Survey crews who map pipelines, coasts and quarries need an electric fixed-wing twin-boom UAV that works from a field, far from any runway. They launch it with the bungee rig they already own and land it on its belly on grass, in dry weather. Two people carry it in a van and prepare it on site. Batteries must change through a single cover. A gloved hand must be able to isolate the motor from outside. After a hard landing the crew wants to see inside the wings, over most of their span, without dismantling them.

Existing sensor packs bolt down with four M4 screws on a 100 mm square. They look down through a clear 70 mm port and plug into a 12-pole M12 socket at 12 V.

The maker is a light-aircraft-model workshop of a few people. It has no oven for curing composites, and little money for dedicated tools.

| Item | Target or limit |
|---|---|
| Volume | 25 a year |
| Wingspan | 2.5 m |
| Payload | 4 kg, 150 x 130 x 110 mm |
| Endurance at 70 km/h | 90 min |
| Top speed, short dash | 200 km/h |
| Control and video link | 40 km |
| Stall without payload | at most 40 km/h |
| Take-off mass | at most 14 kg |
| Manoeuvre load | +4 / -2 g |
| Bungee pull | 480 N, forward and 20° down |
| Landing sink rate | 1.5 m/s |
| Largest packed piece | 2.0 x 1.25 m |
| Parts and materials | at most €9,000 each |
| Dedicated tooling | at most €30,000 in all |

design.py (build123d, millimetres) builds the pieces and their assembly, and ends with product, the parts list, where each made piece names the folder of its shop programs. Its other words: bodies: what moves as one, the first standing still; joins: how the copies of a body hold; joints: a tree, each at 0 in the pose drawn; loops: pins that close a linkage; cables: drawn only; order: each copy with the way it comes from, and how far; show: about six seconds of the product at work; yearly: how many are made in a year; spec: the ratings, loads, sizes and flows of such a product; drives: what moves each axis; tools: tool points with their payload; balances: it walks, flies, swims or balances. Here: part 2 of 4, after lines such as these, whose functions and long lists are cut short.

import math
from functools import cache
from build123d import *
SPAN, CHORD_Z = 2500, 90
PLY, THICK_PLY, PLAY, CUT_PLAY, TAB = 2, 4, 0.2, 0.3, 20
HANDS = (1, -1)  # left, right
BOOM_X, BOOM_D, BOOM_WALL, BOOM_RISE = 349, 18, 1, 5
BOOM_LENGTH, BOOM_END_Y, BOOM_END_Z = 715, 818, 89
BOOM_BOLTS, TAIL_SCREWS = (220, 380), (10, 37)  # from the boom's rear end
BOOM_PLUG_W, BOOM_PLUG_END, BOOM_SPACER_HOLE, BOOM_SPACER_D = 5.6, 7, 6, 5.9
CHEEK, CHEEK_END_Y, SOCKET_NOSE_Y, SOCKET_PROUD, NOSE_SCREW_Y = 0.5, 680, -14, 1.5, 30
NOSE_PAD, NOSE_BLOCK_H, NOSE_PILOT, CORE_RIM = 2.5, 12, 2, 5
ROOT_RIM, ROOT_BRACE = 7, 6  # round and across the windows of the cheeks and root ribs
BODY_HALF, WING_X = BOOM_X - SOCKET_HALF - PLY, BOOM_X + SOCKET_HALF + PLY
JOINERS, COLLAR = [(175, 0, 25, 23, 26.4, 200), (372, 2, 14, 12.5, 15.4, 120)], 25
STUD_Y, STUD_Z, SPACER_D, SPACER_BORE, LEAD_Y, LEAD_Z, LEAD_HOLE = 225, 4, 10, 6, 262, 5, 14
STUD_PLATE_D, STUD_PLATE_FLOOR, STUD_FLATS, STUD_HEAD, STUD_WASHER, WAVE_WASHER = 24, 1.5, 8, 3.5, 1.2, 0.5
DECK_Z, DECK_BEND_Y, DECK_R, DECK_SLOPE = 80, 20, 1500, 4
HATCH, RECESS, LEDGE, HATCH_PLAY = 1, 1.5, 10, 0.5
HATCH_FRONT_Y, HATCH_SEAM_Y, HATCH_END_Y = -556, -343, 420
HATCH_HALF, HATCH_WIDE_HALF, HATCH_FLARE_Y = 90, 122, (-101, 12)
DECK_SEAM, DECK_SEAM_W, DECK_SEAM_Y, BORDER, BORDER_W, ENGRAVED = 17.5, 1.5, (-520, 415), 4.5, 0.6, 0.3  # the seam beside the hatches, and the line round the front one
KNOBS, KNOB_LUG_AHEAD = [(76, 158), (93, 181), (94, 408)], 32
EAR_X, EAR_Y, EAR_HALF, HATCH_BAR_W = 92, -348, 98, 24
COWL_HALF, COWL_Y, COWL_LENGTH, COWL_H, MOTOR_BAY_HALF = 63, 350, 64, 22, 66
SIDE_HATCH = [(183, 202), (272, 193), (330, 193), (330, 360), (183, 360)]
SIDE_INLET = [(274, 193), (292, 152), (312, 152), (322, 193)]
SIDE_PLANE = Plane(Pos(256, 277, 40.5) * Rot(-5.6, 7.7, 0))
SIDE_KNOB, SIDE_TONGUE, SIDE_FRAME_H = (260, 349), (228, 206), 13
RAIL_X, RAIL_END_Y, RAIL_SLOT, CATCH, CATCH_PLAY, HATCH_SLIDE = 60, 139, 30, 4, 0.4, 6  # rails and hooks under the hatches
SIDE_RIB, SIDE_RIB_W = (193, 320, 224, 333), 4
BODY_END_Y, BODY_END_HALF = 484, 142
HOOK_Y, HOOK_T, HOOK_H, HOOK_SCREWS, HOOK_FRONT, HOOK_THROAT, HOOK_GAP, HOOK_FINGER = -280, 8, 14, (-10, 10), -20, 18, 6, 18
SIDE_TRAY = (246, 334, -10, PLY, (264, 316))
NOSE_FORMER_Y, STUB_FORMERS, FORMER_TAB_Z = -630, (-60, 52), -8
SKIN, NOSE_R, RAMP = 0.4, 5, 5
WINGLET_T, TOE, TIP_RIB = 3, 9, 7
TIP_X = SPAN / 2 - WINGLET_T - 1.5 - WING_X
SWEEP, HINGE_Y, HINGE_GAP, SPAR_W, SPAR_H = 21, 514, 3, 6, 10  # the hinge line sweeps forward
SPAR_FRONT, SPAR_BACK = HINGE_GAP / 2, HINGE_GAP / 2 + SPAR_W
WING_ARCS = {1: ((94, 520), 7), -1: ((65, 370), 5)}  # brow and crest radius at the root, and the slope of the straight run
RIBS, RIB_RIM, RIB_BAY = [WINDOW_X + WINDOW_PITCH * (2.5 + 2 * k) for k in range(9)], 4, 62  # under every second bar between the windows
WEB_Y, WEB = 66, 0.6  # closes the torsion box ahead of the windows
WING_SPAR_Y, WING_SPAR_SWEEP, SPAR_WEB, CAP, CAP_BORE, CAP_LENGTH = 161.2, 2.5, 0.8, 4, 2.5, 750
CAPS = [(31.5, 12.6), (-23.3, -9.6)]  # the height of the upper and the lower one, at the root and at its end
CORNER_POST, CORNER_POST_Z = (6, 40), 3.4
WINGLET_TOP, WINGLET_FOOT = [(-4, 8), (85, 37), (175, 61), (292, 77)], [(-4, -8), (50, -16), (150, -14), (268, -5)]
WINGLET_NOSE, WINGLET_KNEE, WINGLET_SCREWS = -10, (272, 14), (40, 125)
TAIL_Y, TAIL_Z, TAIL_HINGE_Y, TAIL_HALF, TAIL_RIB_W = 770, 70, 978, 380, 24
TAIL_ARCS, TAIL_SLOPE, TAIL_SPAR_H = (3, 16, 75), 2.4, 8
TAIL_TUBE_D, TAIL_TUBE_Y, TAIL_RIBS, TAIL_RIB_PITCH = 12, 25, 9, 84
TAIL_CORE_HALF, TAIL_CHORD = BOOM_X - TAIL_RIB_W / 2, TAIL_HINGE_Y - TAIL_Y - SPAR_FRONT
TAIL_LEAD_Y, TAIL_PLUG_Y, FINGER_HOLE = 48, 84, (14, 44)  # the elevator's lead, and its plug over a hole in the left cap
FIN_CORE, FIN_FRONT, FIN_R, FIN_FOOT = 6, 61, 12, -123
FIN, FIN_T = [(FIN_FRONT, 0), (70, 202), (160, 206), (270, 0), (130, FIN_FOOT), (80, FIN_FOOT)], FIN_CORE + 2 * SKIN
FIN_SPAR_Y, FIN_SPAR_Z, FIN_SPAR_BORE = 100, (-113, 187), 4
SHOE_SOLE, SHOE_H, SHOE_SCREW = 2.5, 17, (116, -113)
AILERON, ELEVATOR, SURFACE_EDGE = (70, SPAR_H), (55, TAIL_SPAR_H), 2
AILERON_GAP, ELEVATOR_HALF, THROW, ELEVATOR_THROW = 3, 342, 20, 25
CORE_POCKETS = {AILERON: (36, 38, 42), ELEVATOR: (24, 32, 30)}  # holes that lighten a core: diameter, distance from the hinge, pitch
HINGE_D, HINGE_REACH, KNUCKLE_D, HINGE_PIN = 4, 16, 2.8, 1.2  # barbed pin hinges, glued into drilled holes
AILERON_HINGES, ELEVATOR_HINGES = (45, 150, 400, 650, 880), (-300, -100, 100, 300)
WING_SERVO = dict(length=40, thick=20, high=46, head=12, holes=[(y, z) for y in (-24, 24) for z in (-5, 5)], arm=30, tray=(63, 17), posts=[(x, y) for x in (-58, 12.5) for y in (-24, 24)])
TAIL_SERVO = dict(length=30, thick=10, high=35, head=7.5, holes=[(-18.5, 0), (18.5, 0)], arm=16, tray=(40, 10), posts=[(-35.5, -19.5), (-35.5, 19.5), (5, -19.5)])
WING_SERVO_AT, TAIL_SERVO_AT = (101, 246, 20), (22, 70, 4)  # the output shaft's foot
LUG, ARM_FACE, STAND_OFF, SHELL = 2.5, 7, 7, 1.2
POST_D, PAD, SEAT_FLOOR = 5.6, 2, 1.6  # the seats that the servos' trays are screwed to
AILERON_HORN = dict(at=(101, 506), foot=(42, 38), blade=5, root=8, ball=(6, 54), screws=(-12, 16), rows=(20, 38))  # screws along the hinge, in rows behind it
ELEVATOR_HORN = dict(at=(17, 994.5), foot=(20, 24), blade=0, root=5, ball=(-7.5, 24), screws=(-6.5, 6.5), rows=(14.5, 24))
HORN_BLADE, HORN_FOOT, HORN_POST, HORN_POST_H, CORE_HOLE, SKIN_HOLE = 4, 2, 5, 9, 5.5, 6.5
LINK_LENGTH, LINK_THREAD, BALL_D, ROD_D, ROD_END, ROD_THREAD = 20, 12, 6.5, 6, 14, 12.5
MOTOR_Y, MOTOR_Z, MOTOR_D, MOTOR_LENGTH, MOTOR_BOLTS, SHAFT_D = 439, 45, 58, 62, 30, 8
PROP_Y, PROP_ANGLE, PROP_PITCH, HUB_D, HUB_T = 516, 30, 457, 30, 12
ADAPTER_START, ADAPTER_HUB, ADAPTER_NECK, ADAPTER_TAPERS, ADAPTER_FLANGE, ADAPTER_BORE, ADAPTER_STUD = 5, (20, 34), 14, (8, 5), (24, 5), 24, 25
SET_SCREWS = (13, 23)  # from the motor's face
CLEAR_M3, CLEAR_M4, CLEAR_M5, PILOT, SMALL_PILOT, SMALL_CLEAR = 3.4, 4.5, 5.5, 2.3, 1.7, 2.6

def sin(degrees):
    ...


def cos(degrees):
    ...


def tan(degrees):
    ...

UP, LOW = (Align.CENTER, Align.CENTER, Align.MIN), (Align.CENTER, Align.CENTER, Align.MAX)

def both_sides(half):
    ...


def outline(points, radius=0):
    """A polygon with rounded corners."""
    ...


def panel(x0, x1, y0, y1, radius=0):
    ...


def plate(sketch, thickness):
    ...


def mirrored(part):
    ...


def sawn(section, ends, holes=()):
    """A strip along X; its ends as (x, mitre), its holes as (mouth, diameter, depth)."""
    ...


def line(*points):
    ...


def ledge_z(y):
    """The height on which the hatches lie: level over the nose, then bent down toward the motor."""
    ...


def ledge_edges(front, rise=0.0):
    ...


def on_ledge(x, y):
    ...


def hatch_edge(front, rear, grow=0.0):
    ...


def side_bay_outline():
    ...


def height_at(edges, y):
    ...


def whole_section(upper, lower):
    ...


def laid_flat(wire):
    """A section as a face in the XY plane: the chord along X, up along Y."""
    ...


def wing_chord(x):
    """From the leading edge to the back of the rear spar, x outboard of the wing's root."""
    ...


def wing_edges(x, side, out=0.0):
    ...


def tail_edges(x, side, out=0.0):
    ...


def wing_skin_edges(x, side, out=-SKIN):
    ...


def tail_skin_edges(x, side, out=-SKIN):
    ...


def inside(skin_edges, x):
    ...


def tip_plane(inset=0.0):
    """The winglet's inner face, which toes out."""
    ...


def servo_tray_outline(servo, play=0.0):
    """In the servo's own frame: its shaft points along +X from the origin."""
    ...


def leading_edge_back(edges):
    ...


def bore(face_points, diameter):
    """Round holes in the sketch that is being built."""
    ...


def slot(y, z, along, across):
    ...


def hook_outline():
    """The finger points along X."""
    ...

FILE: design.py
def make_launch_hook():
    """Screwed under the hook plate, sunk in the belly; the bungee's ring drops off its finger when the line goes slack."""
    with BuildPart() as hook:
        extrude(hook_outline(), amount=HOOK_T, dir=(0, 0, 1))
        with Locations(*[(x, 0, HOOK_T / 2) for x in HOOK_SCREWS]):
            Cylinder(2, 3 * HOOK_H, rotation=(90, 0, 0), mode=Mode.SUBTRACT)  # M4
    return hook.part


# ---------------------------------------------------------------- hatches
def front_hatch_outline():
    with BuildSketch() as lid:
        add(outline(both_sides([(HATCH_HALF, HATCH_FRONT_Y), (HATCH_HALF, EAR_Y - 5), (EAR_HALF - 1, EAR_Y - 5), (EAR_HALF - 1, HATCH_SEAM_Y - PLAY)]), 2.5))
        bore([(hand * EAR_X, EAR_Y) for hand in HANDS], CLEAR_M3)
    return lid.sketch


def hatch_border(inset):
    """Runs inside the front hatch's sides and front."""
    half = HATCH_HALF - inset
    return [(-half, EAR_Y - 5), (-half, HATCH_FRONT_Y + inset), (half, HATCH_FRONT_Y + inset), (half, EAR_Y - 5)]


def make_front_hatch():
    with BuildPart() as lid:
        extrude(front_hatch_outline(), amount=HATCH, dir=(0, 0, 1))
        with BuildSketch(Plane.XY.offset(HATCH)):
            add(outline([*hatch_border(BORDER), *hatch_border(BORDER + BORDER_W)[::-1]]))
        extrude(amount=-ENGRAVED, mode=Mode.SUBTRACT)
    return lid.part


def main_hatch_outline():
    notch = COWL_HALF - 5
    return outline(both_sides([*hatch_edge(HATCH_SEAM_Y + PLAY, HATCH_END_Y), (notch, HATCH_END_Y), (notch, COWL_Y + 4)]), 4)


def make_main_hatch():
    under, over = ledge_edges(HATCH_SEAM_Y), ledge_edges(HATCH_SEAM_Y, HATCH)
    with BuildPart() as lid:
        extrude(Face(Wire([*under, *over, *line(under[0] @ 0, over[0] @ 0), *line(under[-1] @ 1, over[-1] @ 1)])), amount=BODY_END_HALF, both=True)
        extrude(main_hatch_outline(), amount=2 * CHORD_Z, mode=Mode.INTERSECT)
        with Locations(*[on_ledge(hand * x, y) for x, y in KNOBS for hand in HANDS]):
            Cylinder(CLEAR_M4 / 2, 4 * HATCH, mode=Mode.SUBTRACT)
    return lid.part


NOSE_BAR_Y, CATCH_DROP = HATCH_FRONT_Y + LEDGE + PLAY + 7, THICK_PLY + CATCH_PLAY


def hatch_rail(front, rear, deep):
    """Glued under a hatch, it keeps the suction of flight from bowing it; its nose hooks under the bar in front. The chord lies along X."""
    ledge, top = ledge_edges(HATCH_FRONT_Y), DECK_Z - RECESS
    first, last = ledge[0] @ 0, ledge[-1] @ 1
    with BuildSketch() as rail:
        add(outline([(front - CATCH, top - deep), (front - CATCH, top - CATCH_DROP - 1), (front - CATCH + 1.5, top - CATCH_DROP), (front + HATCH_PLAY, top - CATCH_DROP),
                     (front + HATCH_PLAY, DECK_Z), (rear, DECK_Z), (rear, ledge_z(rear) - deep / 2), (rear - 5 * deep, top - deep)]))
        add(laid_flat(Wire([*ledge, *line(last, (0, last.Y, 0), (0, first.Y, 0), first)])), mode=Mode.INTERSECT)
        with Locations(*[(y, top - deep / 2 + 1) for y in range(round(front) + 30, round(rear) - 5 * deep, RAIL_SLOT + 8)]):
            SlotOverall(RAIL_SLOT, deep - 8, mode=Mode.SUBTRACT)
    return plate(rail.sketch, PLY)


def make_front_hatch_rail():
    return hatch_rail(NOSE_BAR_Y + 7, HATCH_SEAM_Y - HATCH_BAR_W / 2 - HATCH_SLIDE - 1, 12)


def make_main_hatch_rail():
    return hatch_rail(HATCH_SEAM_Y + HATCH_BAR_W / 2, RAIL_END_Y, 16)


def make_hatch_tongue():
    """Glued under a side hatch, it hooks under the frame's ledge."""
    lip = -CATCH_DROP - 1.8
    with BuildPart() as tongue:
        with BuildSketch(Plane.YZ):
            add(outline([(HATCH_PLAY, 0), (12, 0), (12, -1.5), (2.5, -1.5), (2.5, lip), (-CATCH, lip), (-CATCH, lip + 1.1), (1.5 - CATCH, -CATCH_DROP), (HATCH_PLAY, -CATCH_DROP)]))
        extrude(amount=15, both=True)
    return tongue.part


def make_cooling_scoop():
    """Bridges the motor; air enters under its front lip and leaves over the mount."""
    with BuildPart() as scoop:
        with BuildSketch(Plane.XZ) as arch:
            Rectangle(2 * COWL_HALF, COWL_H, align=(Align.CENTER, Align.MIN))
            fillet(arch.vertices().group_by(Axis.Y)[-1], 4)
            add(panel(SHELL - COWL_HALF, COWL_HALF - SHELL, SHELL, COWL_H - SHELL, 4 - SHELL), mode=Mode.SUBTRACT)
            add(panel(5 - COWL_HALF, COWL_HALF - 5, -1, 2), mode=Mode.SUBTRACT)
        extrude(amount=-COWL_LENGTH)
        with Locations((0, 1.25, COWL_H - 1.25)):
            Cylinder(1.25, 2 * COWL_HALF - 8, rotation=(0, 90, 0))
    return scoop.part


def on_side_plane(x, y):
    """The point of a side hatch's plane that lies over (x, y), in that plane's own coordinates."""
    normal, origin = SIDE_PLANE.z_dir, SIDE_PLANE.origin
    spot = SIDE_PLANE.to_local_coords(Vector(x, y, origin.Z - (normal.X * (x - origin.X) + normal.Y * (y - origin.Y)) / normal.Z))
    return spot.X, spot.Y


def make_side_hatch():
    with BuildSketch() as lid:
        add(outline([on_side_plane(*corner) for corner in SIDE_HATCH], 3))
        bore([on_side_plane(*SIDE_KNOB)], CLEAR_M4)
    return plate(lid.sketch, HATCH)


def make_side_hatch_rib():
    """Stiffens a side hatch from below."""
    x0, x1, y0, y1 = SIDE_RIB
    ring = lambda by: outline([on_side_plane(x, y) for x, y in ((x0 + by, y0 + by), (x1 - by, y0 + by), (x1 - by, y1 - by), (x0 + by, y1 - by))], 10 - by)
    with BuildSketch() as rib:
        add(ring(0))
        add(ring(SIDE_RIB_W), mode=Mode.SUBTRACT)
    return plate(rib.sketch, THICK_PLY)


@cache
def make_left_hatch_frame():
    """Lines the side bay's opening; its front is a sunk air inlet."""
    (inner, ahead), _, (outer, front), (_, rear), _ = SIDE_HATCH
    inset = lambda by: outline([(inner + by, ahead + by), (SIDE_HATCH[1][0], front + by), (outer - by, front + by), (outer - by, rear - by), (inner + by, rear - by)], 3)
    (x0, _), (x1, tip), (x2, _), (x3, _) = SIDE_INLET
    with BuildPart() as room:
        extrude(inset(SHELL), amount=CHORD_Z)
        split(bisect_by=SIDE_PLANE.offset(-1.5), keep=Keep.BOTTOM)
        extrude(inset(5), amount=CHORD_Z)
    with BuildPart() as duct:
        extrude(outline([(x0 + 1, front + 6), (x1 + 1.5, tip + 2.5), (x2 - 1.5, tip + 2.5), (x3 - 1, front + 6)]), amount=CHORD_Z)
        split(bisect_by=SIDE_PLANE.offset(2 - SIDE_FRAME_H), keep=Keep.TOP)
    with BuildPart() as frame:
        extrude(side_bay_outline(), amount=CHORD_Z)
        split(bisect_by=SIDE_PLANE, keep=Keep.BOTTOM)
        split(bisect_by=SIDE_PLANE.offset(-SIDE_FRAME_H), keep=Keep.TOP)
        split(bisect_by=Plane(SIDE_PLANE.location * Pos(*on_side_plane(x1, front - 2)) * Rot(8, 0, 0)), keep=Keep.BOTTOM)
        add([room.part, duct.part], mode=Mode.SUBTRACT)
        with Locations(SIDE_PLANE.location * Pos(*on_side_plane(*SIDE_TONGUE))):
            Box(34, 6, THICK_PLY, align=(Align.CENTER, Align.MAX, Align.MAX))
        with Locations(SIDE_PLANE.location * Pos(*on_side_plane(*SIDE_KNOB))):
            Cylinder(6, 8, align=LOW)
            Box(12, 9, 8, align=(Align.CENTER, Align.MIN, Align.MAX))
            Cylinder(2.5, 8, align=LOW, mode=Mode.SUBTRACT)  # takes an M4 heat-set insert
    return frame.part


def make_right_hatch_frame():
    return mirrored(make_left_hatch_frame())


# ---------------------------------------------------------------- boom sockets and booms
def boom_z(y):
    return BOOM_END_Z - (BOOM_END_Y - y) * tan(BOOM_RISE)


def on_boom(from_end):
    return BOOM_END_Y - from_end * cos(BOOM_RISE), BOOM_END_Z - from_end * sin(BOOM_RISE)


BOOM_FRONT_Y = on_boom(BOOM_LENGTH)[0]


def root_section(out=0.0):
    return laid_flat(whole_section(wing_edges(0, 1, out), wing_edges(0, -1, out)))


def rib_window(upper, lower, y0, y1, margin):
    ys = [y0, (y0 + y1) / 2, y1] if y1 - y0 > 45 else [y0, y1]
    return outline([(y, round(height_at(lower, y)) + margin + 0.1 * (y in ys[1:-1])) for y in ys] + [(y, round(height_at(upper, y)) - margin - 0.1 * (y in ys[1:-1])) for y in ys[::-1]], 2)


def braced_windows(y0, y1):
    """The two windows beside a diagonal, which carries the main joiner's lift forward to the rear stub former."""
    rim = lambda y, side: (y, round(height_at(wing_edges(0, side), y)) - side * ROOT_RIM)
    z0, z1, middle = rim(y0, -1)[1], rim(y1, 1)[1], (y0 + y1) / 2
    web = ROOT_BRACE / 2 * math.hypot(y1 - y0, z1 - z0)
    dy, dz = web / (z1 - z0), web / (y1 - y0)
    return [outline([(y0 + dy, z0), rim(middle, -1), rim(y1, -1), (y1, z1 - dz)], 2), outline([(y0, z0 + dz), (y1 - dy, z1), rim(middle, 1), rim(y0, 1)], 2)]


def root_windows(braced):
    """Between the joiners the window is low, for the boom's load crosses there. The braced pieces have a slot beside the stud as well."""
    window = lambda y0, y1: rib_window(wing_edges(0, 1), wing_edges(0, -1), y0, y1, ROOT_RIM)
    bay = (STUB_FORMERS[1] + 4, 153)
    own = [*braced_windows(*bay), panel(236, 248, -13, 21, 5)] if braced else [window(*bay)]
    return [panel(195, 211, -13, 21, 7), panel(284, 352, -2, 16, 4), window(22, STUB_FORMERS[1] - 4), window(388, 440), *own]


def root_holes(stud, lead=LEAD_HOLE):
    for y, z, _, _, sleeve, _ in JOINERS:
        bore([(y, z)], sleeve + CUT_PLAY)
    if stud:
        bore([(STUD_Y, STUD_Z)], stud)
    bore([(LEAD_Y, LEAD_Z)], lead)


def root_rib(section, braced, slots=()):
    with BuildSketch() as rib:
        add(section)
        add([*root_windows(braced), *slots], mode=Mode.SUBTRACT)
        root_holes(CLEAR_M5)
    return plate(rib.sketch, PLY)


def make_root_rib():
    """Closes the body at the seam."""
    return root_rib(root_section(), braced=True, slots=[slot(y, SIDE_TRAY[2] + PLY / 2, TAB, PLY) for y in SIDE_TRAY[4]])


def make_wing_root_rib():
    """Closes a wing; the skins lap over it."""
    return root_rib(rib_blank(wing_skin_edges, 0, leading_edge_back(wing_edges), HINGE_Y), braced=False)


def socket_outline(top):
    """Follows the wing's root, and rises behind it to carry the boom; its upper edge lies at top over the boom's axis."""
    with BuildSketch() as side:
        add(root_section(SOCKET_PROUD))
        add(outline([(BOOM_FRONT_Y, 0), (wing_chord(0), -SPAR_H / 2 - SOCKET_PROUD), (CHEEK_END_Y, boom_z(CHEEK_END_Y) - 11), (CHEEK_END_Y, boom_z(CHEEK_END_Y) + top), (BOOM_FRONT_Y, boom_z(BOOM_FRONT_Y) + top)]))
    return side.sketch


def make_socket_cheek():
    with BuildSketch() as cheek:
        add(socket_outline(6))
        add(root_windows(braced=True), mode=Mode.SUBTRACT)
        root_holes(SPACER_BORE, LEAD_HOLE + 4)  # the leads lie on the ribs and keep off the metal's edge
        bore([on_boom(at) for at in BOOM_BOLTS], CLEAR_M3)
    return plate(cheek.sketch, CHEEK)


def socket_core_outline():
    under = lambda y, by=0: (y, boom_z(y) - BOOM_D / 2 / cos(BOOM_RISE) - by)
    foot = lambda y: (y, round(height_at(wing_edges(0, -1, SOCKET_PROUD), y)) + CORE_RIM)
    with BuildSketch() as core:
        add(socket_outline(6))
        add(outline([under(BOOM_FRONT_Y + 1), under(CHEEK_END_Y - 20), (CHEEK_END_Y - 20, -40), (BOOM_FRONT_Y + 1, -40)]), mode=Mode.INTERSECT)
        add([outline([foot(y0), foot(y1), under(y1, CORE_RIM), under(y0, CORE_RIM)], 3) for y0, y1 in ((112, 156), (194, 214), (236, 250), (277, 359))], mode=Mode.SUBTRACT)
        add(outline([foot(385), foot(510), under(630, CORE_RIM + 4), under(630, CORE_RIM), under(385, CORE_RIM)], 1.5), mode=Mode.SUBTRACT)
        root_holes(None)
        add(panel(LEAD_Y - 3.5, LEAD_Y + 9.5, LEAD_Z, DECK_Z), mode=Mode.SUBTRACT)
    return core.sketch


def make_socket_core():
    """Fills the socket under the boom. Like the cheeks, it is located by the joiners' collars, and it locates the stud's spacer."""
    with BuildPart() as core:
        extrude(socket_core_outline(), amount=BOOM_D, dir=(0, 0, 1))
        with Locations((STUD_Y, STUD_Z)):
            Cylinder((SPACER_D + PLAY) / 2, BOOM_D, align=UP, mode=Mode.SUBTRACT)
    return core.part


def nose_screw_place():
    """On top of the socket's nose, whose chord lies along X."""
    ahead, spot, behind = (Vector(y, height_at(wing_edges(0, 1, SOCKET_PROUD), y)) for y in (NOSE_SCREW_Y - 1, NOSE_SCREW_Y, NOSE_SCREW_Y + 1))
    return Plane(spot, x_dir=behind - ahead, z_dir=Vector(0, 0, 1).cross(behind - ahead)).location


def make_socket_nose():
    """Closes the socket in front: a rim between the cheeks, a pointed tip, and a cap over the boom's mouth. The chord lies along X."""
    with BuildSketch() as rim:
        add(root_section(SOCKET_PROUD))
        add(panel(-5, BOOM_FRONT_Y - 0.5, -40, 40), mode=Mode.INTERSECT)
        add(root_section(SOCKET_PROUD - SHELL) & panel(10, BOOM_FRONT_Y - 0.5 - SHELL, -40, 40), mode=Mode.SUBTRACT)
    with BuildPart() as cap:
        with Locations(Pos(*on_boom(BOOM_LENGTH + 0.3)) * Rot(0, 0, BOOM_RISE)):
            Sphere(BOOM_D / 2 - 0.2, rotation=(0, 90, 0))
            Box(BOOM_D, BOOM_D, BOOM_D, align=(Align.MAX, Align.CENTER, Align.CENTER), mode=Mode.INTERSECT)
    with BuildPart() as nose:
        for x, high, wide in ((SOCKET_NOSE_Y, 2.5, 2.5), (SOCKET_NOSE_Y + 3, 5, 5), (0, 8.5, 7.5), (9, 10, 8.5)):
            with BuildSketch(Plane.YZ.offset(x)):
                Ellipse(high, wide)
        loft()
        extrude(rim.sketch, amount=BOOM_D / 2, both=True)
        add(cap.part)
        with Locations(nose_screw_place() * Pos(0, 0, PLAY)):
            Cylinder(3.5, NOSE_PAD + PLAY, align=LOW)
            Cylinder(CLEAR_M3 / 2, NOSE_PAD + PLAY, align=LOW, mode=Mode.SUBTRACT)
    return nose.part


def make_nose_block():
    """Glued between the cheeks, it takes the screw of the socket's nose."""
    with BuildPart() as block:
        Box(BOOM_D, BOOM_D, NOSE_BLOCK_H, align=LOW)
        Cylinder(NOSE_PILOT / 2, NOSE_BLOCK_H, align=LOW, mode=Mode.SUBTRACT)
    return block.part


def spacer_tube(outside, inside):
    with BuildPart() as spacer:
        Cylinder(outside / 2, BOOM_D, align=UP)
        chamfer(spacer.edges().filter_by(GeomType.CIRCLE), 0.3)
        Cylinder(inside / 2, BOOM_D, align=UP, mode=Mode.SUBTRACT)
    return spacer.part


def make_socket_spacer():
    """Takes the squeeze of the wing's stud."""
    return spacer_tube(SPACER_D, SPACER_BORE)


def make_boom_spacer():
    """Crosses the boom, so that its bolt cannot crush it."""
    return spacer_tube(BOOM_SPACER_D, CLEAR_M3)


def make_stud_plate():
    """Keeps the stud's head from turning, and spreads its pull over the root rib."""
    with BuildPart() as part:
        Cylinder(STUD_PLATE_D / 2, STUD_PLATE_FLOOR, align=UP)
        Cylinder(STUD_FLATS - 1, STUD_PLATE_FLOOR + STUD_HEAD, align=UP)
        with BuildSketch(Plane.XY.offset(STUD_PLATE_FLOOR)):
            RegularPolygon((STUD_FLATS + CUT_PLAY) / 2, 6, major_radius=False)
        extrude(amount=STUD_HEAD, mode=Mode.SUBTRACT)
        Cylinder(CLEAR_M5 / 2, STUD_PLATE_FLOOR, align=UP, mode=Mode.SUBTRACT)
    return part.part


BOOM_LEAD_HOLE, BOOM_LEAD_AT = 9, BOOM_END_Y - LEAD_Y  # passes the servo lead's 8 x 2.7 plug


def make_boom():
    """Its rear end is at the origin."""
    with BuildPart() as boom:
        with BuildSketch(Plane.XZ):
            Circle(BOOM_D / 2)
            Circle(BOOM_D / 2 - BOOM_WALL, mode=Mode.SUBTRACT)
        extrude(amount=BOOM_LENGTH)
        with Locations(*[(0, -at, 0) for at in BOOM_BOLTS]):
            Cylinder(BOOM_SPACER_HOLE / 2, 2 * BOOM_D, rotation=(0, 90, 0), mode=Mode.SUBTRACT)
        with Locations(*[(0, -at, 0) for at in TAIL_SCREWS]):
            Cylinder(CLEAR_M3 / 2, 2 * BOOM_D, mode=Mode.SUBTRACT)
        with Locations((0, -BOOM_LEAD_AT, 0)):
            Cylinder(BOOM_LEAD_HOLE / 2, BOOM_D, align=LOW, mode=Mode.SUBTRACT)
    return boom.part


def make_grommet():
    """Its flange bears on z = 0."""
    with BuildPart() as bush:
        Cylinder(BOOM_LEAD_HOLE / 2 + 1, 1, align=LOW)
        Cylinder(BOOM_LEAD_HOLE / 2 + 0.1, 3, align=UP)
        Cylinder(BOOM_LEAD_HOLE / 2 - 1.5, 8, mode=Mode.SUBTRACT)
    return bush.part


def make_boom_plug():
    """A web in the boom's end that takes the squeeze of the tail's screws; the servo's lead passes beside it."""
    with BuildPart() as plug:
        with BuildSketch(Plane.XZ.offset(TAIL_SCREWS[0] - BOOM_PLUG_END)):
            Circle(BOOM_D / 2 - BOOM_WALL - PLAY / 4)
            Rectangle(BOOM_PLUG_W, BOOM_D, mode=Mode.INTERSECT)
        extrude(amount=TAIL_SCREWS[1] - TAIL_SCREWS[0] + 2 * BOOM_PLUG_END)
        chamfer(plug.edges().filter_by(GeomType.CIRCLE), 0.8)
        with Locations(*[(0, -at, 0) for at in TAIL_SCREWS]):
            Cylinder(CLEAR_M3 / 2, 2 * BOOM_D, mode=Mode.SUBTRACT)
    return plug.part


# ---------------------------------------------------------------- wings
def wing_spar_y(x):
    return WING_SPAR_Y - x * tan(WING_SPAR_SWEEP)


def cap_z(level, x):
    root, end = CAPS[level]
    return root + (end - root) * x / CAP_LENGTH


def rib_blank(skin_edges, x, start, end):
    """From the leading edge's back to the rear spar, under the skins."""
    with BuildSketch() as blank:
        add(laid_flat(inside(skin_edges, x)))
        add(panel(start, end, -40, 40), mode=Mode.INTERSECT)
    return blank.sketch


def rib_bays(x, end):
    """The stretches of a wing rib that are clear of web, tubes and servo, split by posts."""
    solid = [(WEB_Y, 5), (wing_spar_y(x) + CAP / 2, CAP + 4), *[(y, sleeve / 2 + 8) for y, _, _, _, sleeve, reach in JOINERS if x < reach]]
    solid += [(WING_SERVO_AT[1] + servo_middle(WING_SERVO), 36)] * (x == RIBS[0])
    edges = [18, *[y + way * half for y, half in sorted(solid) for way in (-1, 1)], end - 28]
    for y0, y1 in zip(edges[::2], edges[1::2]):
        count = math.ceil((y1 - y0) / RIB_BAY) * (y1 - y0 > 15)
        for k in range(count):
            start = y0 + k * (y1 - y0 + RIB_RIM) / count
            yield round(start), round(start + (y1 - y0 + RIB_RIM) / count - RIB_RIM)


def make_wing_rib(number):
    """Counted from the root."""
    x = RIBS[number]
    outboard = x + PLY / 2
    end = wing_chord(outboard) - SPAR_W / cos(SWEEP)
    with BuildSketch() as rib:
        add(rib_blank(wing_skin_edges, outboard, leading_edge_back(wing_edges), end))
        add([rib_window(*[wing_edges(outboard, side, -SKIN) for side in HANDS], *bay, RIB_RIM) for bay in rib_bays(x, end)], mode=Mode.SUBTRACT)
        if number == 0:  # above the servo's bracket
            add(panel(*[WING_SERVO_AT[1] + servo_middle(WING_SERVO) + way * 31 for way in (-1, 1)], 12, 22, 3), mode=Mode.SUBTRACT)
        add([slot(WEB_Y, 20, WEB, 40), slot(wing_spar_y(x), 20, SPAR_WEB, 40)], mode=Mode.SUBTRACT)
        add([slot(wing_spar_y(x) + CAP / 2, cap_z(level, x) + side * CAP, SPAR_WEB + CAP, 3 * CAP) for level, side in enumerate(HANDS)], mode=Mode.SUBTRACT)
        for y, z, _, _, sleeve, reach in JOINERS:
            if x < reach:
                bore([(y, z)], sleeve + CUT_PLAY)
    return plate(rib.sketch, PLY)


def wing_web(root_y, sweep, thick):
    """Halved into the ribs, from the root rib to the tip rib; the span lies along X."""
    end = (TIP_X - TIP_RIB / cos(TOE) - (root_y + thick / 2) * tan(TOE)) / (1 - tan(TOE) * tan(sweep)) - PLAY / 4

    def edge(side):
        stations = [(x, wing_skin_edges(x, side)) for x in (0, *RIBS, end)]
        return [(x / cos(sweep), min((height_at(skin, root_y - x * tan(sweep) + way * thick / 2) for way in (-1, 1)), key=abs)) for x, skin in stations]

    with BuildSketch() as web:
        add(outline([*edge(1), *edge(-1)[::-1]]))
        add([slot(x / cos(sweep), -20, PLY, 40) for x in RIBS], mode=Mode.SUBTRACT)
    return plate(web.sketch, thick)


def make_shear_web():
    return wing_web(WEB_Y, 0, WEB)


def make_spar_web():
    """Painted grey like the lower skin, for it lies behind the front row of windows."""
    return wing_web(WING_SPAR_Y, WING_SPAR_SWEEP, SPAR_WEB)


def make_spar_cap():
    """A square carbon tube along X."""
    with BuildPart() as cap:
        with BuildSketch(Plane.YZ):
            Rectangle(CAP, CAP)
            Circle(CAP_BORE / 2, mode=Mode.SUBTRACT)
        extrude(amount=CAP_LENGTH)
    return cap.part


def make_corner_post():
    """Joins the spar's web to the ribs at both ends of the joiner's sleeve."""
    with BuildPart() as post:
        Box(CORNER_POST[0], CORNER_POST[0], CORNER_POST[1])
    return post.part


@cache
def make_left_tip_rib():
    with BuildPart() as rib:
        add(Solid.make_loft([inside(wing_skin_edges, at) for at in (TIP_X - 40, TIP_X + 5)], ruled=True))
        split(bisect_by=tip_plane(), keep=Keep.BOTTOM)
        split(bisect_by=tip_plane(TIP_RIB), keep=Keep.TOP)
        split(bisect_by=Plane.XZ.offset(-leading_edge_back(wing_edges)), keep=Keep.BOTTOM)
        split(bisect_by=Plane((0, HINGE_Y, 0), z_dir=(sin(SWEEP), cos(SWEEP), 0)).offset(-SPAR_BACK), keep=Keep.BOTTOM)
        with BuildSketch(tip_plane(SHELL)):
            add([outline([(12, -5), (33, -8), (33, 9), (12, 5)], 2), panel(47, 63, -8, 11, 3), outline([(71, -8), (118, -6), (118, 9), (71, 11)], 3), outline([(132, -5), (163, -3), (163, 3.5), (132, 7)], 2)])
        extrude(amount=-TIP_RIB, mode=Mode.SUBTRACT)
        with BuildSketch(tip_plane()):
            with Locations(*[(at, 0) for at in WINGLET_SCREWS]):
                Circle(PILOT / 2)
        extrude(amount=-TIP_RIB, mode=Mode.SUBTRACT)
    return rib.part


def make_right_tip_rib():
    return mirrored(make_left_tip_rib())


def make_winglet():
    """The tip's chord lies along X."""
    with BuildSketch() as fence:
        with BuildLine():
            top, foot = Spline(*WINGLET_TOP), Spline(*WINGLET_FOOT)
            ThreePointArc(top @ 0, (WINGLET_NOSE, 0), foot @ 0)
            Polyline(top @ 1, (WINGLET_TOP[-1][0] + 6, WINGLET_TOP[-1][1] - 6), WINGLET_KNEE, foot @ 1)
        make_face()
        fillet([v for v in fence.vertices() if v.X > 200], 4)
        bore([(at, 0) for at in WINGLET_SCREWS], CLEAR_M3)
    return plate(fence.sketch, WINGLET_T)


def make_main_sleeve_plug():
    with BuildSketch() as disc:
        Circle(JOINERS[0][2] / 2)
    return plate(disc.sketch, PLY)


def make_rear_sleeve_plug():
    with BuildSketch() as disc:
        Circle(JOINERS[1][2] / 2)
    return plate(disc.sketch, PLY)


# ---------------------------------------------------------------- spars and control surfaces: the hinge is the X axis
HINGE_LENGTH = (TIP_X - HINGE_Y * tan(TOE)) / (cos(SWEEP) - sin(SWEEP) * tan(TOE))


def fixed_spar_section(high, slopes, sweep=0):
    """Bevelled to lie between the skins."""
    upper, lower = ([(-y, side * (high / 2 - SKIN / cos(slope) + (y - SPAR_FRONT) * tan(slope) / cos(sweep))) for y in (SPAR_BACK, SPAR_FRONT)] for side, slope in zip(HANDS, slopes))
    return [*lower, *upper[::-1]]


def wedge_slope(surface):
    chord, high = surface
    return math.degrees(math.atan2((high - SURFACE_EDGE) / 2, chord - SPAR_FRONT))


def wedge_section(surface, front, rear):
    """Between a control surface's skins."""
    half = lambda y: surface[1] / 2 - SKIN / cos(wedge_slope(surface)) - (y - SPAR_FRONT) * tan(wedge_slope(surface))
    return [(front, -half(front)), (rear, -half(rear)), (rear, half(rear)), (front, half(front))]


def face_of(surface, side=1):
    """The upper or lower face of a control surface, Z pointing out of it."""
    slope = wedge_slope(surface)
    return Rot(0, 90 - 90 * side, 0) * Pos(0, 0, surface[1] / 2 + SPAR_FRONT * tan(slope)) * Rot(-slope, 0, 0)

def wing_strip_ends(gap, hand):
    """Where a strip along the hinge is cut, and at which mitres: along the root rib, and along the winglet."""
    return sorted([(hand * gap / cos(SWEEP), -hand * SWEEP), (hand * (HINGE_LENGTH - gap / cos(SWEEP + TOE)), -hand * (SWEEP + TOE))])


def horn_screws(sizes, middle, hand=1):
    """On the surface's upper face."""
    return [(hand * (middle + along), row) for row in sizes["rows"] for along in sizes["screws"]]


AILERON_HORN_ALONG = AILERON_HORN["at"][0] * cos(SWEEP) + (HINGE_Y - AILERON_HORN["at"][1]) * sin(SWEEP)
AILERON_SCREWS = {hand: horn_screws(AILERON_HORN, AILERON_HORN_ALONG, hand) for hand in HANDS}
ELEVATOR_SCREWS = horn_screws(ELEVATOR_HORN, ELEVATOR_HORN["at"][0])
ELEVATOR_ENDS, TAIL_SPAR_HALF = [(-ELEVATOR_HALF, 0), (ELEVATOR_HALF, 0)], BOOM_X + TAIL_RIB_W / 2


def hinge_holes(spots, way):
    return [(Plane((x, 0, 0), z_dir=(0, -way, 0)).location, HINGE_D, HINGE_REACH + 1) for x in spots]


def core_pockets(surface, ends, screws):
    """Evenly along a core, but not under the horn."""
    (d, y, pitch), ((start, _), (end, _)) = CORE_POCKETS[surface], ends
    count = int((end - start - d) // pitch)
    spots = [(start + end + (2 * k + 1 - count) * pitch) / 2 for k in range(count)]
    return [(Pos(x, y, surface[1] / 2), d, 2 * surface[1] + d / 2) for x in spots if min(abs(x - screw_x) for screw_x, _ in screws) > d]


def surface_strips(name, surface, ends, hinges, screws):
    posts = [(face_of(surface) * Pos(x, y, 0), CORE_HOLE, surface[1] + 3) for x, y in screws]
    return {f"{name} spar": (wedge_section(surface, SPAR_FRONT, SPAR_BACK), ends, hinge_holes(hinges, 1)),
            f"{name} core": (wedge_section(surface, SPAR_BACK, surface[0]), ends, hinge_holes(hinges, 1) + posts + core_pockets(surface, ends, screws))}


def wing_strips(side, hand):
    hinges = [hand * along for along in AILERON_HINGES]
    return {f"{side} rear spar": (fixed_spar_section(SPAR_H, [WING_ARCS[face][1] for face in HANDS], SWEEP), wing_strip_ends(0, hand), hinge_holes(hinges, -1)),
            **surface_strips(f"{side} aileron", AILERON, wing_strip_ends(AILERON_GAP, hand), hinges, AILERON_SCREWS[hand])}


STRIPS = {  # section, ends and holes
    **wing_strips("Left", 1), **wing_strips("Right", -1), **surface_strips("Elevator", ELEVATOR, ELEVATOR_ENDS, ELEVATOR_HINGES, ELEVATOR_SCREWS),
    "Tail spar": (fixed_spar_section(TAIL_SPAR_H, (TAIL_SLOPE, TAIL_SLOPE)), [(-TAIL_SPAR_HALF, 0), (TAIL_SPAR_HALF, 0)], hinge_holes(ELEVATOR_HINGES, -1))}


def strip(name):
    corners, ends, holes = STRIPS[name]
    return sawn(outline(corners), ends, holes)


def make_left_rear_spar():
    return strip("Left rear spar")


def make_right_rear_spar():
    return strip("Right rear spar")


def make_left_aileron_spar():
    return strip("Left aileron spar")


def make_right_aileron_spar():
    return strip("Right aileron spar")


def make_left_aileron_core():
    return strip("Left aileron core")


def make_right_aileron_core():
    return strip("Right aileron core")


def make_tail_spar():
    return strip("Tail spar")


def make_elevator_spar():
    return strip("Elevator spar")


def make_elevator_core():
    return strip("Elevator core")


def surface_skin(surface, ends, screws):
    """Laps over spar and core; turned over, it serves the other face."""
    first, last = ([(x + y * tan(mitre), y) for y in (SPAR_FRONT, surface[0])] for x, mitre in ends)
    with BuildSketch() as skin:
        add(outline([*first, *last[::-1]]))
        bore(screws, SKIN_HOLE)
    return plate(skin.sketch, SKIN)


def make_aileron_skin():
    return surface_skin(AILERON, wing_strip_ends(AILERON_GAP, 1), AILERON_SCREWS[1])


def make_elevator_skin():
    return surface_skin(ELEVATOR, ELEVATOR_ENDS, ELEVATOR_SCREWS)


def wing_hinge(hand):
    return Pos(hand * WING_X, HINGE_Y, 0) * Rot(0, 0, -hand * SWEEP)


TAIL_HINGE = Pos(0, TAIL_HINGE_Y, TAIL_Z)


def seat_on(surface, x, y):
    """The point of a control surface's upper face that lies over (x, y)."""
    face = Plane(surface)
    return Vector(x, y, face.origin.Z - (face.z_dir.X * (x - face.origin.X) + face.z_dir.Y * (y - face.origin.Y)) / face.z_dir.Z)


AILERON_SEAT = seat_on(wing_hinge(1) * face_of(AILERON), WING_X + AILERON_HORN["at"][0], AILERON_HORN["at"][1])
ELEVATOR_SEAT = seat_on(TAIL_HINGE * face_of(ELEVATOR), *ELEVATOR_HORN["at"])


def horn(sizes, surface, seat, screws):
    """A foot that lies on the surface and an upright blade for the ball link."""
    local, (ball_y, ball_z), (wide, long) = Pos(-seat) * surface, sizes["ball"], sizes["foot"]
    sole = Plane((0, 0, 0), x_dir=Vector(0, 1, 0).cross(Plane(local).z_dir), z_dir=Plane(local).z_dir)
    with BuildPart() as part:
        with BuildSketch(Plane.YZ.offset(sizes["blade"])) as blade:
            with Locations((ball_y, ball_z)):
                Circle(5)
            add(outline([(1 - long / 2, -3), (long / 2 - 1, -3), (ball_y + 4.6, ball_z + 1), (ball_y - 4.6, ball_z + 1)]))
            bore([(ball_y, ball_z)], 3.2)
            if ball_z > 40:
                add(outline([(8 - long / 2, 8), (long / 2 - 7, 8), (ball_y - 1.5, ball_z - 9)], 2), mode=Mode.SUBTRACT)
        extrude(amount=sizes["root"] / 2, both=True)
        with BuildSketch(Plane.XZ):
            with Locations((sizes["blade"], 0)):
                add(outline(both_sides([(sizes["root"] / 2, -4), (HORN_BLADE / 2, ball_z - 6), (HORN_BLADE / 2, ball_z + 6)])))
        extrude(amount=long, both=True, mode=Mode.INTERSECT)
        split(bisect_by=sole.offset(HORN_FOOT / 2), keep=Keep.TOP)
        with BuildSketch(sole):
            RectangleRounded(wide, long, 2)
        extrude(amount=HORN_FOOT)
        with Locations(*[local * Pos(x, y, 0) for x, y in screws]):
            Cylinder(SMALL_CLEAR / 2, 3 * HORN_FOOT, mode=Mode.SUBTRACT)
    return part.part


@cache
def make_left_horn():
    return horn(AILERON_HORN, wing_hinge(1) * face_of(AILERON), AILERON_SEAT, AILERON_SCREWS[1])


def make_right_horn():
    return mirrored(make_left_horn())


def make_elevator_horn():
    return horn(ELEVATOR_HORN, TAIL_HINGE * face_of(ELEVATOR), ELEVATOR_SEAT, ELEVATOR_SCREWS)


def horn_plate(surface, sizes):
    """Lies under the surface and its spar; its posts reach up to the horn's foot and take the screws. It stands midway between them."""
    half, under = (sizes["screws"][1] - sizes["screws"][0]) / 2, Plane(face_of(surface, -1))
    with BuildPart() as backing:
        with BuildSketch(under):
            add(panel(-half - 5, half + 5, SPAR_FRONT + 1.5, sizes["rows"][1] + 5, 3))
        extrude(amount=SEAT_FLOOR)
        with Locations(*[face_of(surface) * Pos(hand * half, row, 0) for hand in HANDS for row in sizes["rows"]]):
            Cylinder(HORN_POST / 2, HORN_POST_H, align=LOW)
            Cylinder(SMALL_PILOT / 2, 2 * HORN_POST_H, align=LOW, mode=Mode.SUBTRACT)
    return backing.part


def make_aileron_horn_plate():
    return horn_plate(AILERON, AILERON_HORN)


def make_elevator_horn_plate():
    return horn_plate(ELEVATOR, ELEVATOR_HORN)


# ---------------------------------------------------------------- servos and rods: a servo's shaft points along +X from the origin
def servo_middle(servo):
    return (servo["thick"] - servo["length"]) / 2


def servo_posts(servo):
    return [(x, servo_middle(servo) + y) for x, y in servo["posts"]]


def tray_top(servo):
    return servo["thick"] / 2 + PLAY + SHELL


def seat_top(servo):
    return -servo["thick"] / 2 - CUT_PLAY


def servo_tray(servo):
    """A rim that fills the opening, a wall that the lugs are screwed to, and pads for the seat's posts. It lifts out with its servo, which goes in from below."""
    (inboard, outboard), top, middle = servo["tray"], tray_top(servo), servo_middle(servo)
    wide, deep = servo["holes"][-1][0] + 5, top + servo["thick"] / 2
    with BuildPart() as tray:
        extrude(Pos(0, 0, top) * servo_tray_outline(servo), amount=-deep)
        with BuildSketch(Plane.XY.offset(top - SHELL)):
            add(panel(-inboard - 1, -servo["head"], middle - wide + SHELL, middle + wide - SHELL))
            add(panel(-inboard, 1, middle - servo["length"] / 2 - CUT_PLAY, middle + servo["length"] / 2 + CUT_PLAY))
        extrude(amount=-deep, mode=Mode.SUBTRACT)
        for x0, x1 in ((5 - servo["high"], -servo["head"]), (0, outboard - SHELL)):
            extrude(panel(x0, x1, middle - wide + SHELL, middle + wide - SHELL), amount=deep, both=True, mode=Mode.SUBTRACT)
        with BuildSketch(Plane.XY.offset(top)):
            with Locations(*servo_posts(servo)):
                RectangleRounded(8, 8, 2.5)
        extrude(amount=-PAD)
        with Locations(*[(x, y, top) for x, y in servo_posts(servo)]):
            Cylinder(SMALL_CLEAR / 2, PAD, align=LOW, mode=Mode.SUBTRACT)
        with BuildSketch(Plane.YZ.offset(1)):
            with Locations(*[(middle + y, z) for y, z in servo["holes"]]):
                Circle(SMALL_PILOT / 2)
        extrude(amount=-servo["head"] - 2, mode=Mode.SUBTRACT)
    return tray.part


def make_wing_servo_tray():
    return servo_tray(WING_SERVO)


def make_tail_servo_tray():
    return servo_tray(TAIL_SERVO)


def servo_seat(servo, thick):
    """A frame under the tray, with a post for each of its screws."""
    with BuildPart() as seat:
        with BuildSketch(Plane.XY.offset(seat_top(servo))):
            add(servo_tray_outline(servo))
            add(panel(9 - servo["tray"][0], servo["tray"][1] - 9, servo_middle(servo) - servo["length"] / 2, servo_middle(servo) + servo["length"] / 2, 3), mode=Mode.SUBTRACT)
        extrude(amount=-thick)
        with Locations(*[(x, y, tray_top(servo) - PAD) for x, y in servo_posts(servo)]):
            Cylinder(POST_D / 2, tray_top(servo) - PAD - seat_top(servo), align=LOW)
            Cylinder(SMALL_PILOT / 2, 9, align=LOW, mode=Mode.SUBTRACT)
    return seat.part


def make_wing_servo_seat():
    """A bracket that is glued to the inner rib."""
    rib, top, middle, wide = RIBS[0] - PLY / 2 - WING_SERVO_AT[0], seat_top(WING_SERVO), servo_middle(WING_SERVO), WING_SERVO["holes"][-1][0]
    with BuildPart() as seat:
        add(servo_seat(WING_SERVO, SEAT_FLOOR))
        with Locations((rib, middle, top)):
            Box(SEAT_FLOOR, 2 * wide + 4, 18, align=(Align.MAX, Align.CENTER, Align.MAX))
        for hand in HANDS:
            with BuildSketch(Plane.XZ.offset(hand * wide - middle)):
                add(outline([(rib, top), (rib, top - 18), (2 - WING_SERVO["tray"][0], top - 3), (2 - WING_SERVO["tray"][0], top)]))
            extrude(amount=SHELL / 2, both=True)
    return seat.part


def make_tail_servo_seat():
    """Bridges two ribs, and is glued to both."""
    x, _, z = TAIL_SERVO_AT
    near, far = x - PLY / 2, x + PLY / 2 - TAIL_RIB_PITCH
    middle, wide, top = servo_middle(TAIL_SERVO), TAIL_SERVO["holes"][-1][0] + 5, seat_top(TAIL_SERVO)
    with BuildPart() as seat:
        add(servo_seat(TAIL_SERVO, SEAT_FLOOR))
        with Locations(*[(far, middle + hand * (wide - 2), top) for hand in HANDS]):
            Box(near - far, 4, 5, align=(Align.MIN, Align.CENTER, Align.MAX))
        with Locations((near - SHELL / 2, middle, -z), (far + SHELL / 2, middle, -z)):
            Box(SHELL, 2 * wide, 14)
    return seat.part


def servo_case(servo):
    middle = servo_middle(servo)
    with BuildPart() as case:
        with BuildSketch(Plane.YZ):
            with Locations((middle, 0)):
                RectangleRounded(servo["length"], servo["thick"], 1.5)
        extrude(amount=-servo["high"])
        with BuildSketch(Plane.YZ.offset(-servo["head"])):
            with Locations((middle, 0)):
                RectangleRounded(2 * servo["holes"][-1][0] + 6, servo["thick"] - 2, 1.5)
            bore([(middle + y, z) for y, z in servo["holes"]], SMALL_CLEAR)
        extrude(amount=-LUG)
        with BuildSketch(Plane.YZ):
            Circle(servo["thick"] / 4 + 1.5)
        extrude(amount=1.5)
        with BuildSketch(Plane.YZ.offset(2)):
            Circle(3.03)
        extrude(amount=-8, mode=Mode.SUBTRACT)
    return case.part


def servo_output(servo):
    """The 6 mm spline with its arm, which stands upright."""
    with BuildPart() as output:
        with BuildSketch(Plane.YZ.offset(-5.9)):
            Circle(3)
        extrude(amount=ARM_FACE + 7.4)
        with BuildSketch(Plane.YZ.offset(ARM_FACE)):
            Circle(servo["thick"] / 4 + 1.5)
            with Locations((0, servo["arm"] / 2)):
                SlotCenterToCenter(servo["arm"], 7, rotation=90)
            bore([(0, servo["arm"])], 3.2)
        extrude(amount=-HORN_BLADE)
    return output.part


def make_wing_servo():
    return servo_case(WING_SERVO)


def make_wing_servo_arm():
    return servo_output(WING_SERVO)


def make_tail_servo():
    return servo_case(TAIL_SERVO)


def make_tail_servo_arm():
    return servo_output(TAIL_SERVO)


def make_link_ball():
    """The ball at the origin, its M3 stud toward -Z."""
    with BuildPart() as ball:
        Sphere(BALL_D / 2)
        Cylinder(1.7, STAND_OFF, align=LOW)
        with Locations((0, 0, -STAND_OFF)):
            Cylinder(3, 2.5, align=UP)
            Cylinder(1.5, HORN_BLADE + 5, align=LOW)
    return ball.part


def make_link_socket():
    with BuildPart() as socket:
        Cylinder(5, 3.6)
        with BuildSketch(Plane.YZ.offset(6)):
            Circle(ROD_D / 2)
        extrude(amount=LINK_LENGTH - 6)
        Box(7, 5, 3.6, align=(Align.MIN, Align.CENTER, Align.CENTER))
        Sphere(BALL_D / 2 + 0.03, mode=Mode.SUBTRACT)
        with BuildSketch(Plane.YZ.offset(LINK_LENGTH)):
            Circle(1.5)
        extrude(amount=-LINK_THREAD, mode=Mode.SUBTRACT)
    return socket.part


def arm_ball(hand):
    x, y, z = WING_SERVO_AT
    return Vector(hand * (WING_X + x + ARM_FACE + STAND_OFF), y, z + WING_SERVO["arm"])


def horn_ball(hand):
    return Vector(arm_ball(hand).X, AILERON_SEAT.Y + AILERON_HORN["ball"][0], AILERON_SEAT.Z + AILERON_HORN["ball"][1])


TAIL_ARM_BALL = Vector(TAIL_SERVO_AT[0] - ARM_FACE - STAND_OFF, TAIL_Y + TAIL_SERVO_AT[1], TAIL_Z + TAIL_SERVO_AT[2] + TAIL_SERVO["arm"])
TAIL_HORN_BALL = Vector(TAIL_ARM_BALL.X, ELEVATOR_SEAT.Y + ELEVATOR_HORN["ball"][0], ELEVATOR_SEAT.Z + ELEVATOR_HORN["ball"][1])
PUSHROD_LENGTH, TAIL_ROD_LENGTH = round((horn_ball(1) - arm_ball(1)).length) - 2 * (LINK_LENGTH - 9), 125


def make_pushrod():
    """M3 at both ends; its middle is at the origin."""
    with BuildPart() as rod:
        Cylinder(ROD_D / 2, PUSHROD_LENGTH - 2 * ROD_END)
        chamfer(rod.edges().filter_by(GeomType.CIRCLE), 0.5)
        Cylinder(1.5, PUSHROD_LENGTH)
        chamfer([rod.edges().sort_by(Axis.Z)[k] for k in (0, -1)], 0.4)
    return rod.part


def hinge_half(way):
    """A barbed shank along Y, and the neck and knuckle on its end."""
    shank, pitch = HINGE_D / 2 - PLAY / 4, 3.5
    barbs = [corner for y in (HINGE_REACH - k * pitch for k in (3, 2, 1)) for corner in ((shank, y - 1), (shank - 0.5, y - 0.2), (shank - 0.5, y), (shank, y))]
    with BuildPart() as half:
        with BuildSketch():
            add(outline([(x, way * y) for x, y in [(0, SPAR_FRONT), (shank, SPAR_FRONT), *barbs, (shank, HINGE_REACH - 2), (0.6, HINGE_REACH), (0, HINGE_REACH)]]))
        revolve(axis=Axis.Y)
        Cylinder(KNUCKLE_D / 2, HINGE_D - 0.6, rotation=(0, 90, 0))
        extrude(panel(0.3 - HINGE_D / 2, HINGE_D / 2 - 0.3, 0, way * SPAR_FRONT), amount=0.9, both=True)
    return half.part


def make_hinge_fork():
    with BuildPart() as fork:
        add(hinge_half(-1))
        Box(HINGE_D / 3 + PLAY / 2, HINGE_GAP, HINGE_GAP, mode=Mode.SUBTRACT)
        Cylinder(HINGE_PIN / 2, HINGE_D - 0.6, rotation=(0, 90, 0))
    return fork.part


def make_hinge_eye():
    with BuildPart() as eye:
        add(hinge_half(1))
        with Locations(*[(hand * 2 * HINGE_D / 3, 0, 0) for hand in HANDS]):
            Box(HINGE_D, HINGE_GAP, HINGE_GAP, mode=Mode.SUBTRACT)
        Cylinder(HINGE_PIN / 2 + 0.03, HINGE_D, rotation=(0, 90, 0), mode=Mode.SUBTRACT)
    return eye.part


# ---------------------------------------------------------------- tail: the tailplane's leading edge is at the origin
def tail_section(out=0.0):
    """Outside the skins; it stays deep enough at the rear to take the spar's end."""
    with BuildSketch() as section:
        add(laid_flat(whole_section(tail_edges(0, 1, out), tail_edges(0, -1, out))))
        add(panel(TAIL_CHORD / 2, TAIL_CHORD + out, -TAIL_SPAR_H / 2 - SHELL - out, TAIL_SPAR_H / 2 + SHELL + out))
    return section.sketch


def make_tailplane_rib():
    with BuildSketch() as rib:
        add(rib_blank(tail_skin_edges, 0, leading_edge_back(tail_edges), TAIL_CHORD - SPAR_W))
        add([panel(TAIL_LEAD_Y - 12, TAIL_LEAD_Y + 7, -5.5, 5.5, 3), outline([(108, -4.5), (165, -2.4), (165, 2.4), (108, 4.5)], 2)], mode=Mode.SUBTRACT)
        bore([(TAIL_TUBE_Y, 0)], TAIL_TUBE_D + PLAY)
    return plate(rib.sketch, PLY)


BOOM_ON_TAIL = Pos(0, BOOM_END_Y - TAIL_Y, BOOM_END_Z - TAIL_Z) * Rot(BOOM_RISE, 0, 0)


def make_tail_rib():
    """Ends the tailplane; its saddle takes the boom, and the servo's lead comes down through the saddle's cap."""
    with BuildPart() as rib:
        extrude(Plane.YZ * tail_section(), amount=TAIL_RIB_W / 2, both=True)
        with BuildSketch(Plane.YZ):
            add(tail_section(-1))
            add(panel(0, BOOM_END_Y - TAIL_Y - 4, -20, 20), mode=Mode.SUBTRACT)
            add([panel(y, y + SHELL, -20, 20) for y in (FIN_SPAR_Y - SHELL / 2, 150)], mode=Mode.SUBTRACT)
            add(panel(TAIL_CHORD - SPAR_W - 3, TAIL_CHORD, -20, 20), mode=Mode.SUBTRACT)
            add(panel(TAIL_CHORD - SPAR_W, TAIL_CHORD + 1, -TAIL_SPAR_H / 2, TAIL_SPAR_H / 2))  # the spar's mortise
        extrude(amount=TAIL_RIB_W, both=True, mode=Mode.SUBTRACT)
        for hand in HANDS:
            with BuildSketch(Plane.YZ.offset(hand * TAIL_RIB_W / 2)):
                add(tail_section(-1))
                add(panel(0, BOOM_END_Y - TAIL_Y - 6, -20, 20), mode=Mode.INTERSECT)
                bore([(TAIL_TUBE_Y, 0)], TAIL_TUBE_D + 2 * SHELL + PLAY)
            extrude(amount=-hand * 6, mode=Mode.SUBTRACT)
        with Locations(BOOM_ON_TAIL * Pos(0, -TAIL_SCREWS[1] - 6, -4)):
            Box(14, TAIL_SCREWS[1] + 6, 7, align=(Align.CENTER, Align.MIN, Align.MAX))
        with Locations(BOOM_ON_TAIL * Pos(0, 0.3, -11)):
            Box(BOOM_D, 12, 11, align=(Align.CENTER, Align.MIN, Align.MIN))
        with BuildSketch(Plane(BOOM_ON_TAIL * Pos(0, 0.3, 0) * Rot(-90, 0, 0))):
            Circle(BOOM_D / 2 - 0.1)
        extrude(amount=12)
        with Locations(BOOM_ON_TAIL):
            Cylinder(BOOM_D / 2, 60, rotation=(90, 0, 0), align=UP, mode=Mode.SUBTRACT)
            with Locations((0, 0, -15)):
                Box(12, 10.5, 20, align=(Align.CENTER, Align.MIN, Align.MIN), mode=Mode.SUBTRACT)
            with Locations(*[(0, -at, 0) for at in TAIL_SCREWS]):
                Cylinder(2, BOOM_D / 2 + 8.5, align=LOW, mode=Mode.SUBTRACT)  # take M3 heat-set inserts
        with Locations((0, FIN_SPAR_Y, 0)):
            Cylinder(FIN_CORE / 2 + 2, 2 * height_at(tail_edges(0, 1), FIN_SPAR_Y) - 1)
            Cylinder((FIN_CORE + PLAY) / 2, TAIL_RIB_W, mode=Mode.SUBTRACT)
        with Locations((0, TAIL_TUBE_Y, 0)):
            Cylinder(TAIL_TUBE_D / 2 + PLAY / 2, 2 * TAIL_RIB_W, rotation=(0, 90, 0), mode=Mode.SUBTRACT)
    return rib.part


TAIL_CAP_W = TAIL_HALF - BOOM_X - TAIL_RIB_W / 2


def tail_cap():
    """The tailplane's black tip; it grows along +X."""
    with BuildPart() as cap:
        extrude(Plane.YZ * tail_section(), amount=TAIL_CAP_W, dir=(1, 0, 0))
        with BuildSketch(Plane.YZ):
            add(tail_section(-1))
            add([panel(y, y + SHELL, -20, 20) for y in (116, 160, TAIL_CHORD - SHELL)], mode=Mode.SUBTRACT)
        extrude(amount=TAIL_CAP_W - SHELL, mode=Mode.SUBTRACT)
    return cap.part


def make_right_tail_cap():
    return mirrored(tail_cap())


def make_left_tail_cap():
    """A finger draws the elevator's plug out through the hole in its underside."""
    with BuildPart() as cap:
        add(tail_cap())
        with BuildSketch():
            with Locations((TAIL_CAP_W - SHELL - 1 - FINGER_HOLE[0] / 2, TAIL_PLUG_Y)):
                RectangleRounded(*FINGER_HOLE, 5)
        extrude(amount=-TAIL_RIB_W, mode=Mode.SUBTRACT)
    return cap.part


def fin_outline():
    """The chord lies along X."""
    with BuildSketch() as fin:
        add(outline(FIN))
        fillet([v for v in fin.vertices() if v.X > FIN_FRONT + 1], FIN_R)
    return fin.sketch


def fin_layer(thickness, hole, windows=()):
    """Slides sideways on to the tail rib."""
    with BuildSketch() as layer:
        add(fin_outline())
        add([tail_section(), *windows], mode=Mode.SUBTRACT)
        bore([SHOE_SCREW], hole)
    return plate(layer.sketch, thickness)


def make_fin_skin():
    return fin_layer(SKIN, CLEAR_M3)


def make_fin_core():
    """A frame between the skins, slotted for the carbon spar that runs through the tail rib from tip to foot."""
    front, back = FIN_SPAR_Y - FIN_CORE / 2, FIN_SPAR_Y + FIN_CORE / 2
    rear = lambda z: 258 - z * (0.54 if z > 0 else -1.2)
    windows = [outline([(back + 8, z0), (rear(z0), z0), (rear(z1), z1), (back + 8, z1)], 4) for z0, z1 in ((18, 68), (76, 128), (136, 194), (-18, -54), (-62, -98))]
    windows += [outline([(nose0, z0), (front - 6, z0), (front - 6, z1), (nose1, z1)], 3) for nose0, z0, nose1, z1 in ((70, 18, 74, 98), (74, 106, 78, 186), (72, -18, 80, -70))]
    return fin_layer(FIN_CORE, CORE_HOLE, [*windows, panel(front, back, FIN_SPAR_Z[0], FIN_SPAR_Z[1] + CUT_PLAY)])


def make_fin_shoe():
    """The tail's skid: it wears in place of the fin's foot, and one screw holds it."""
    foot = fin_outline()
    with BuildPart() as shoe:
        with BuildSketch():
            add(foot)
            offset(amount=SHOE_SOLE, kind=Kind.INTERSECTION)
            add(panel(0, TAIL_CHORD, FIN_FOOT - 2 * SHOE_SOLE, FIN_FOOT + SHOE_H), mode=Mode.INTERSECT)
            bore([SHOE_SCREW], CLEAR_M3)
        extrude(amount=(FIN_T + PLAY) / 2 + SHELL, both=True)
        extrude(foot, amount=(FIN_T + PLAY) / 2, both=True, mode=Mode.SUBTRACT)
    return shoe.part


# ---------------------------------------------------------------- motor: Z points aft along its shaft, from its mounting face
MOTOR_HOLES = [(MOTOR_BOLTS / 2 * cos(a), MOTOR_BOLTS / 2 * sin(a)) for a in range(45, 360, 90)]
HUB_Z = PROP_Y - MOTOR_Y - HUB_T / 2
SHAFT_FLAT = SHAFT_D / 2 - 0.6


def make_motor_stator():
    with BuildPart() as stator:
        Cylinder(MOTOR_D / 2, 7, align=LOW)
        chamfer(stator.edges().sort_by(Axis.Z)[-1], 2)
        Cylinder(10, MOTOR_LENGTH - 6, align=LOW)
        with BuildSketch(Plane.XY.offset(-13)):
            Circle(MOTOR_D / 2 - 4.5)
            with PolarLocations(20, 12):
                Rectangle(10, 2, mode=Mode.SUBTRACT)
        extrude(amount=-40)
        Cylinder(SHAFT_D / 2 + 0.02, MOTOR_LENGTH, align=LOW, mode=Mode.SUBTRACT)
        with Locations(*MOTOR_HOLES):
            Cylinder(2, 7, align=LOW, mode=Mode.SUBTRACT)
    return stator.part


def make_motor_rotor():
    with BuildPart() as rotor:
        with Locations((0, 0, -MOTOR_LENGTH)):
            Cylinder(MOTOR_D / 2, MOTOR_LENGTH - 8, align=UP)
        chamfer(rotor.edges().sort_by(Axis.Z)[0], 2)
        with Locations((0, 0, 5.9 - MOTOR_LENGTH)):
            Cylinder(MOTOR_D / 2 - 4, MOTOR_LENGTH, align=UP, mode=Mode.SUBTRACT)
        with Locations((0, 0, -MOTOR_LENGTH)):
            with PolarLocations(17, 6):
                Cylinder(5, 6, align=UP, mode=Mode.SUBTRACT)
            Cylinder(SHAFT_D / 2 - 0.01, MOTOR_LENGTH + ADAPTER_START + ADAPTER_BORE, align=UP)
        chamfer(rotor.edges().sort_by(Axis.Z)[-1], 0.8)
        with Locations((0, SHAFT_FLAT, SET_SCREWS[0] - 5)):
            Box(SHAFT_D, 2, 30, align=(Align.CENTER, Align.MIN, Align.MIN), mode=Mode.SUBTRACT)
    return rotor.part
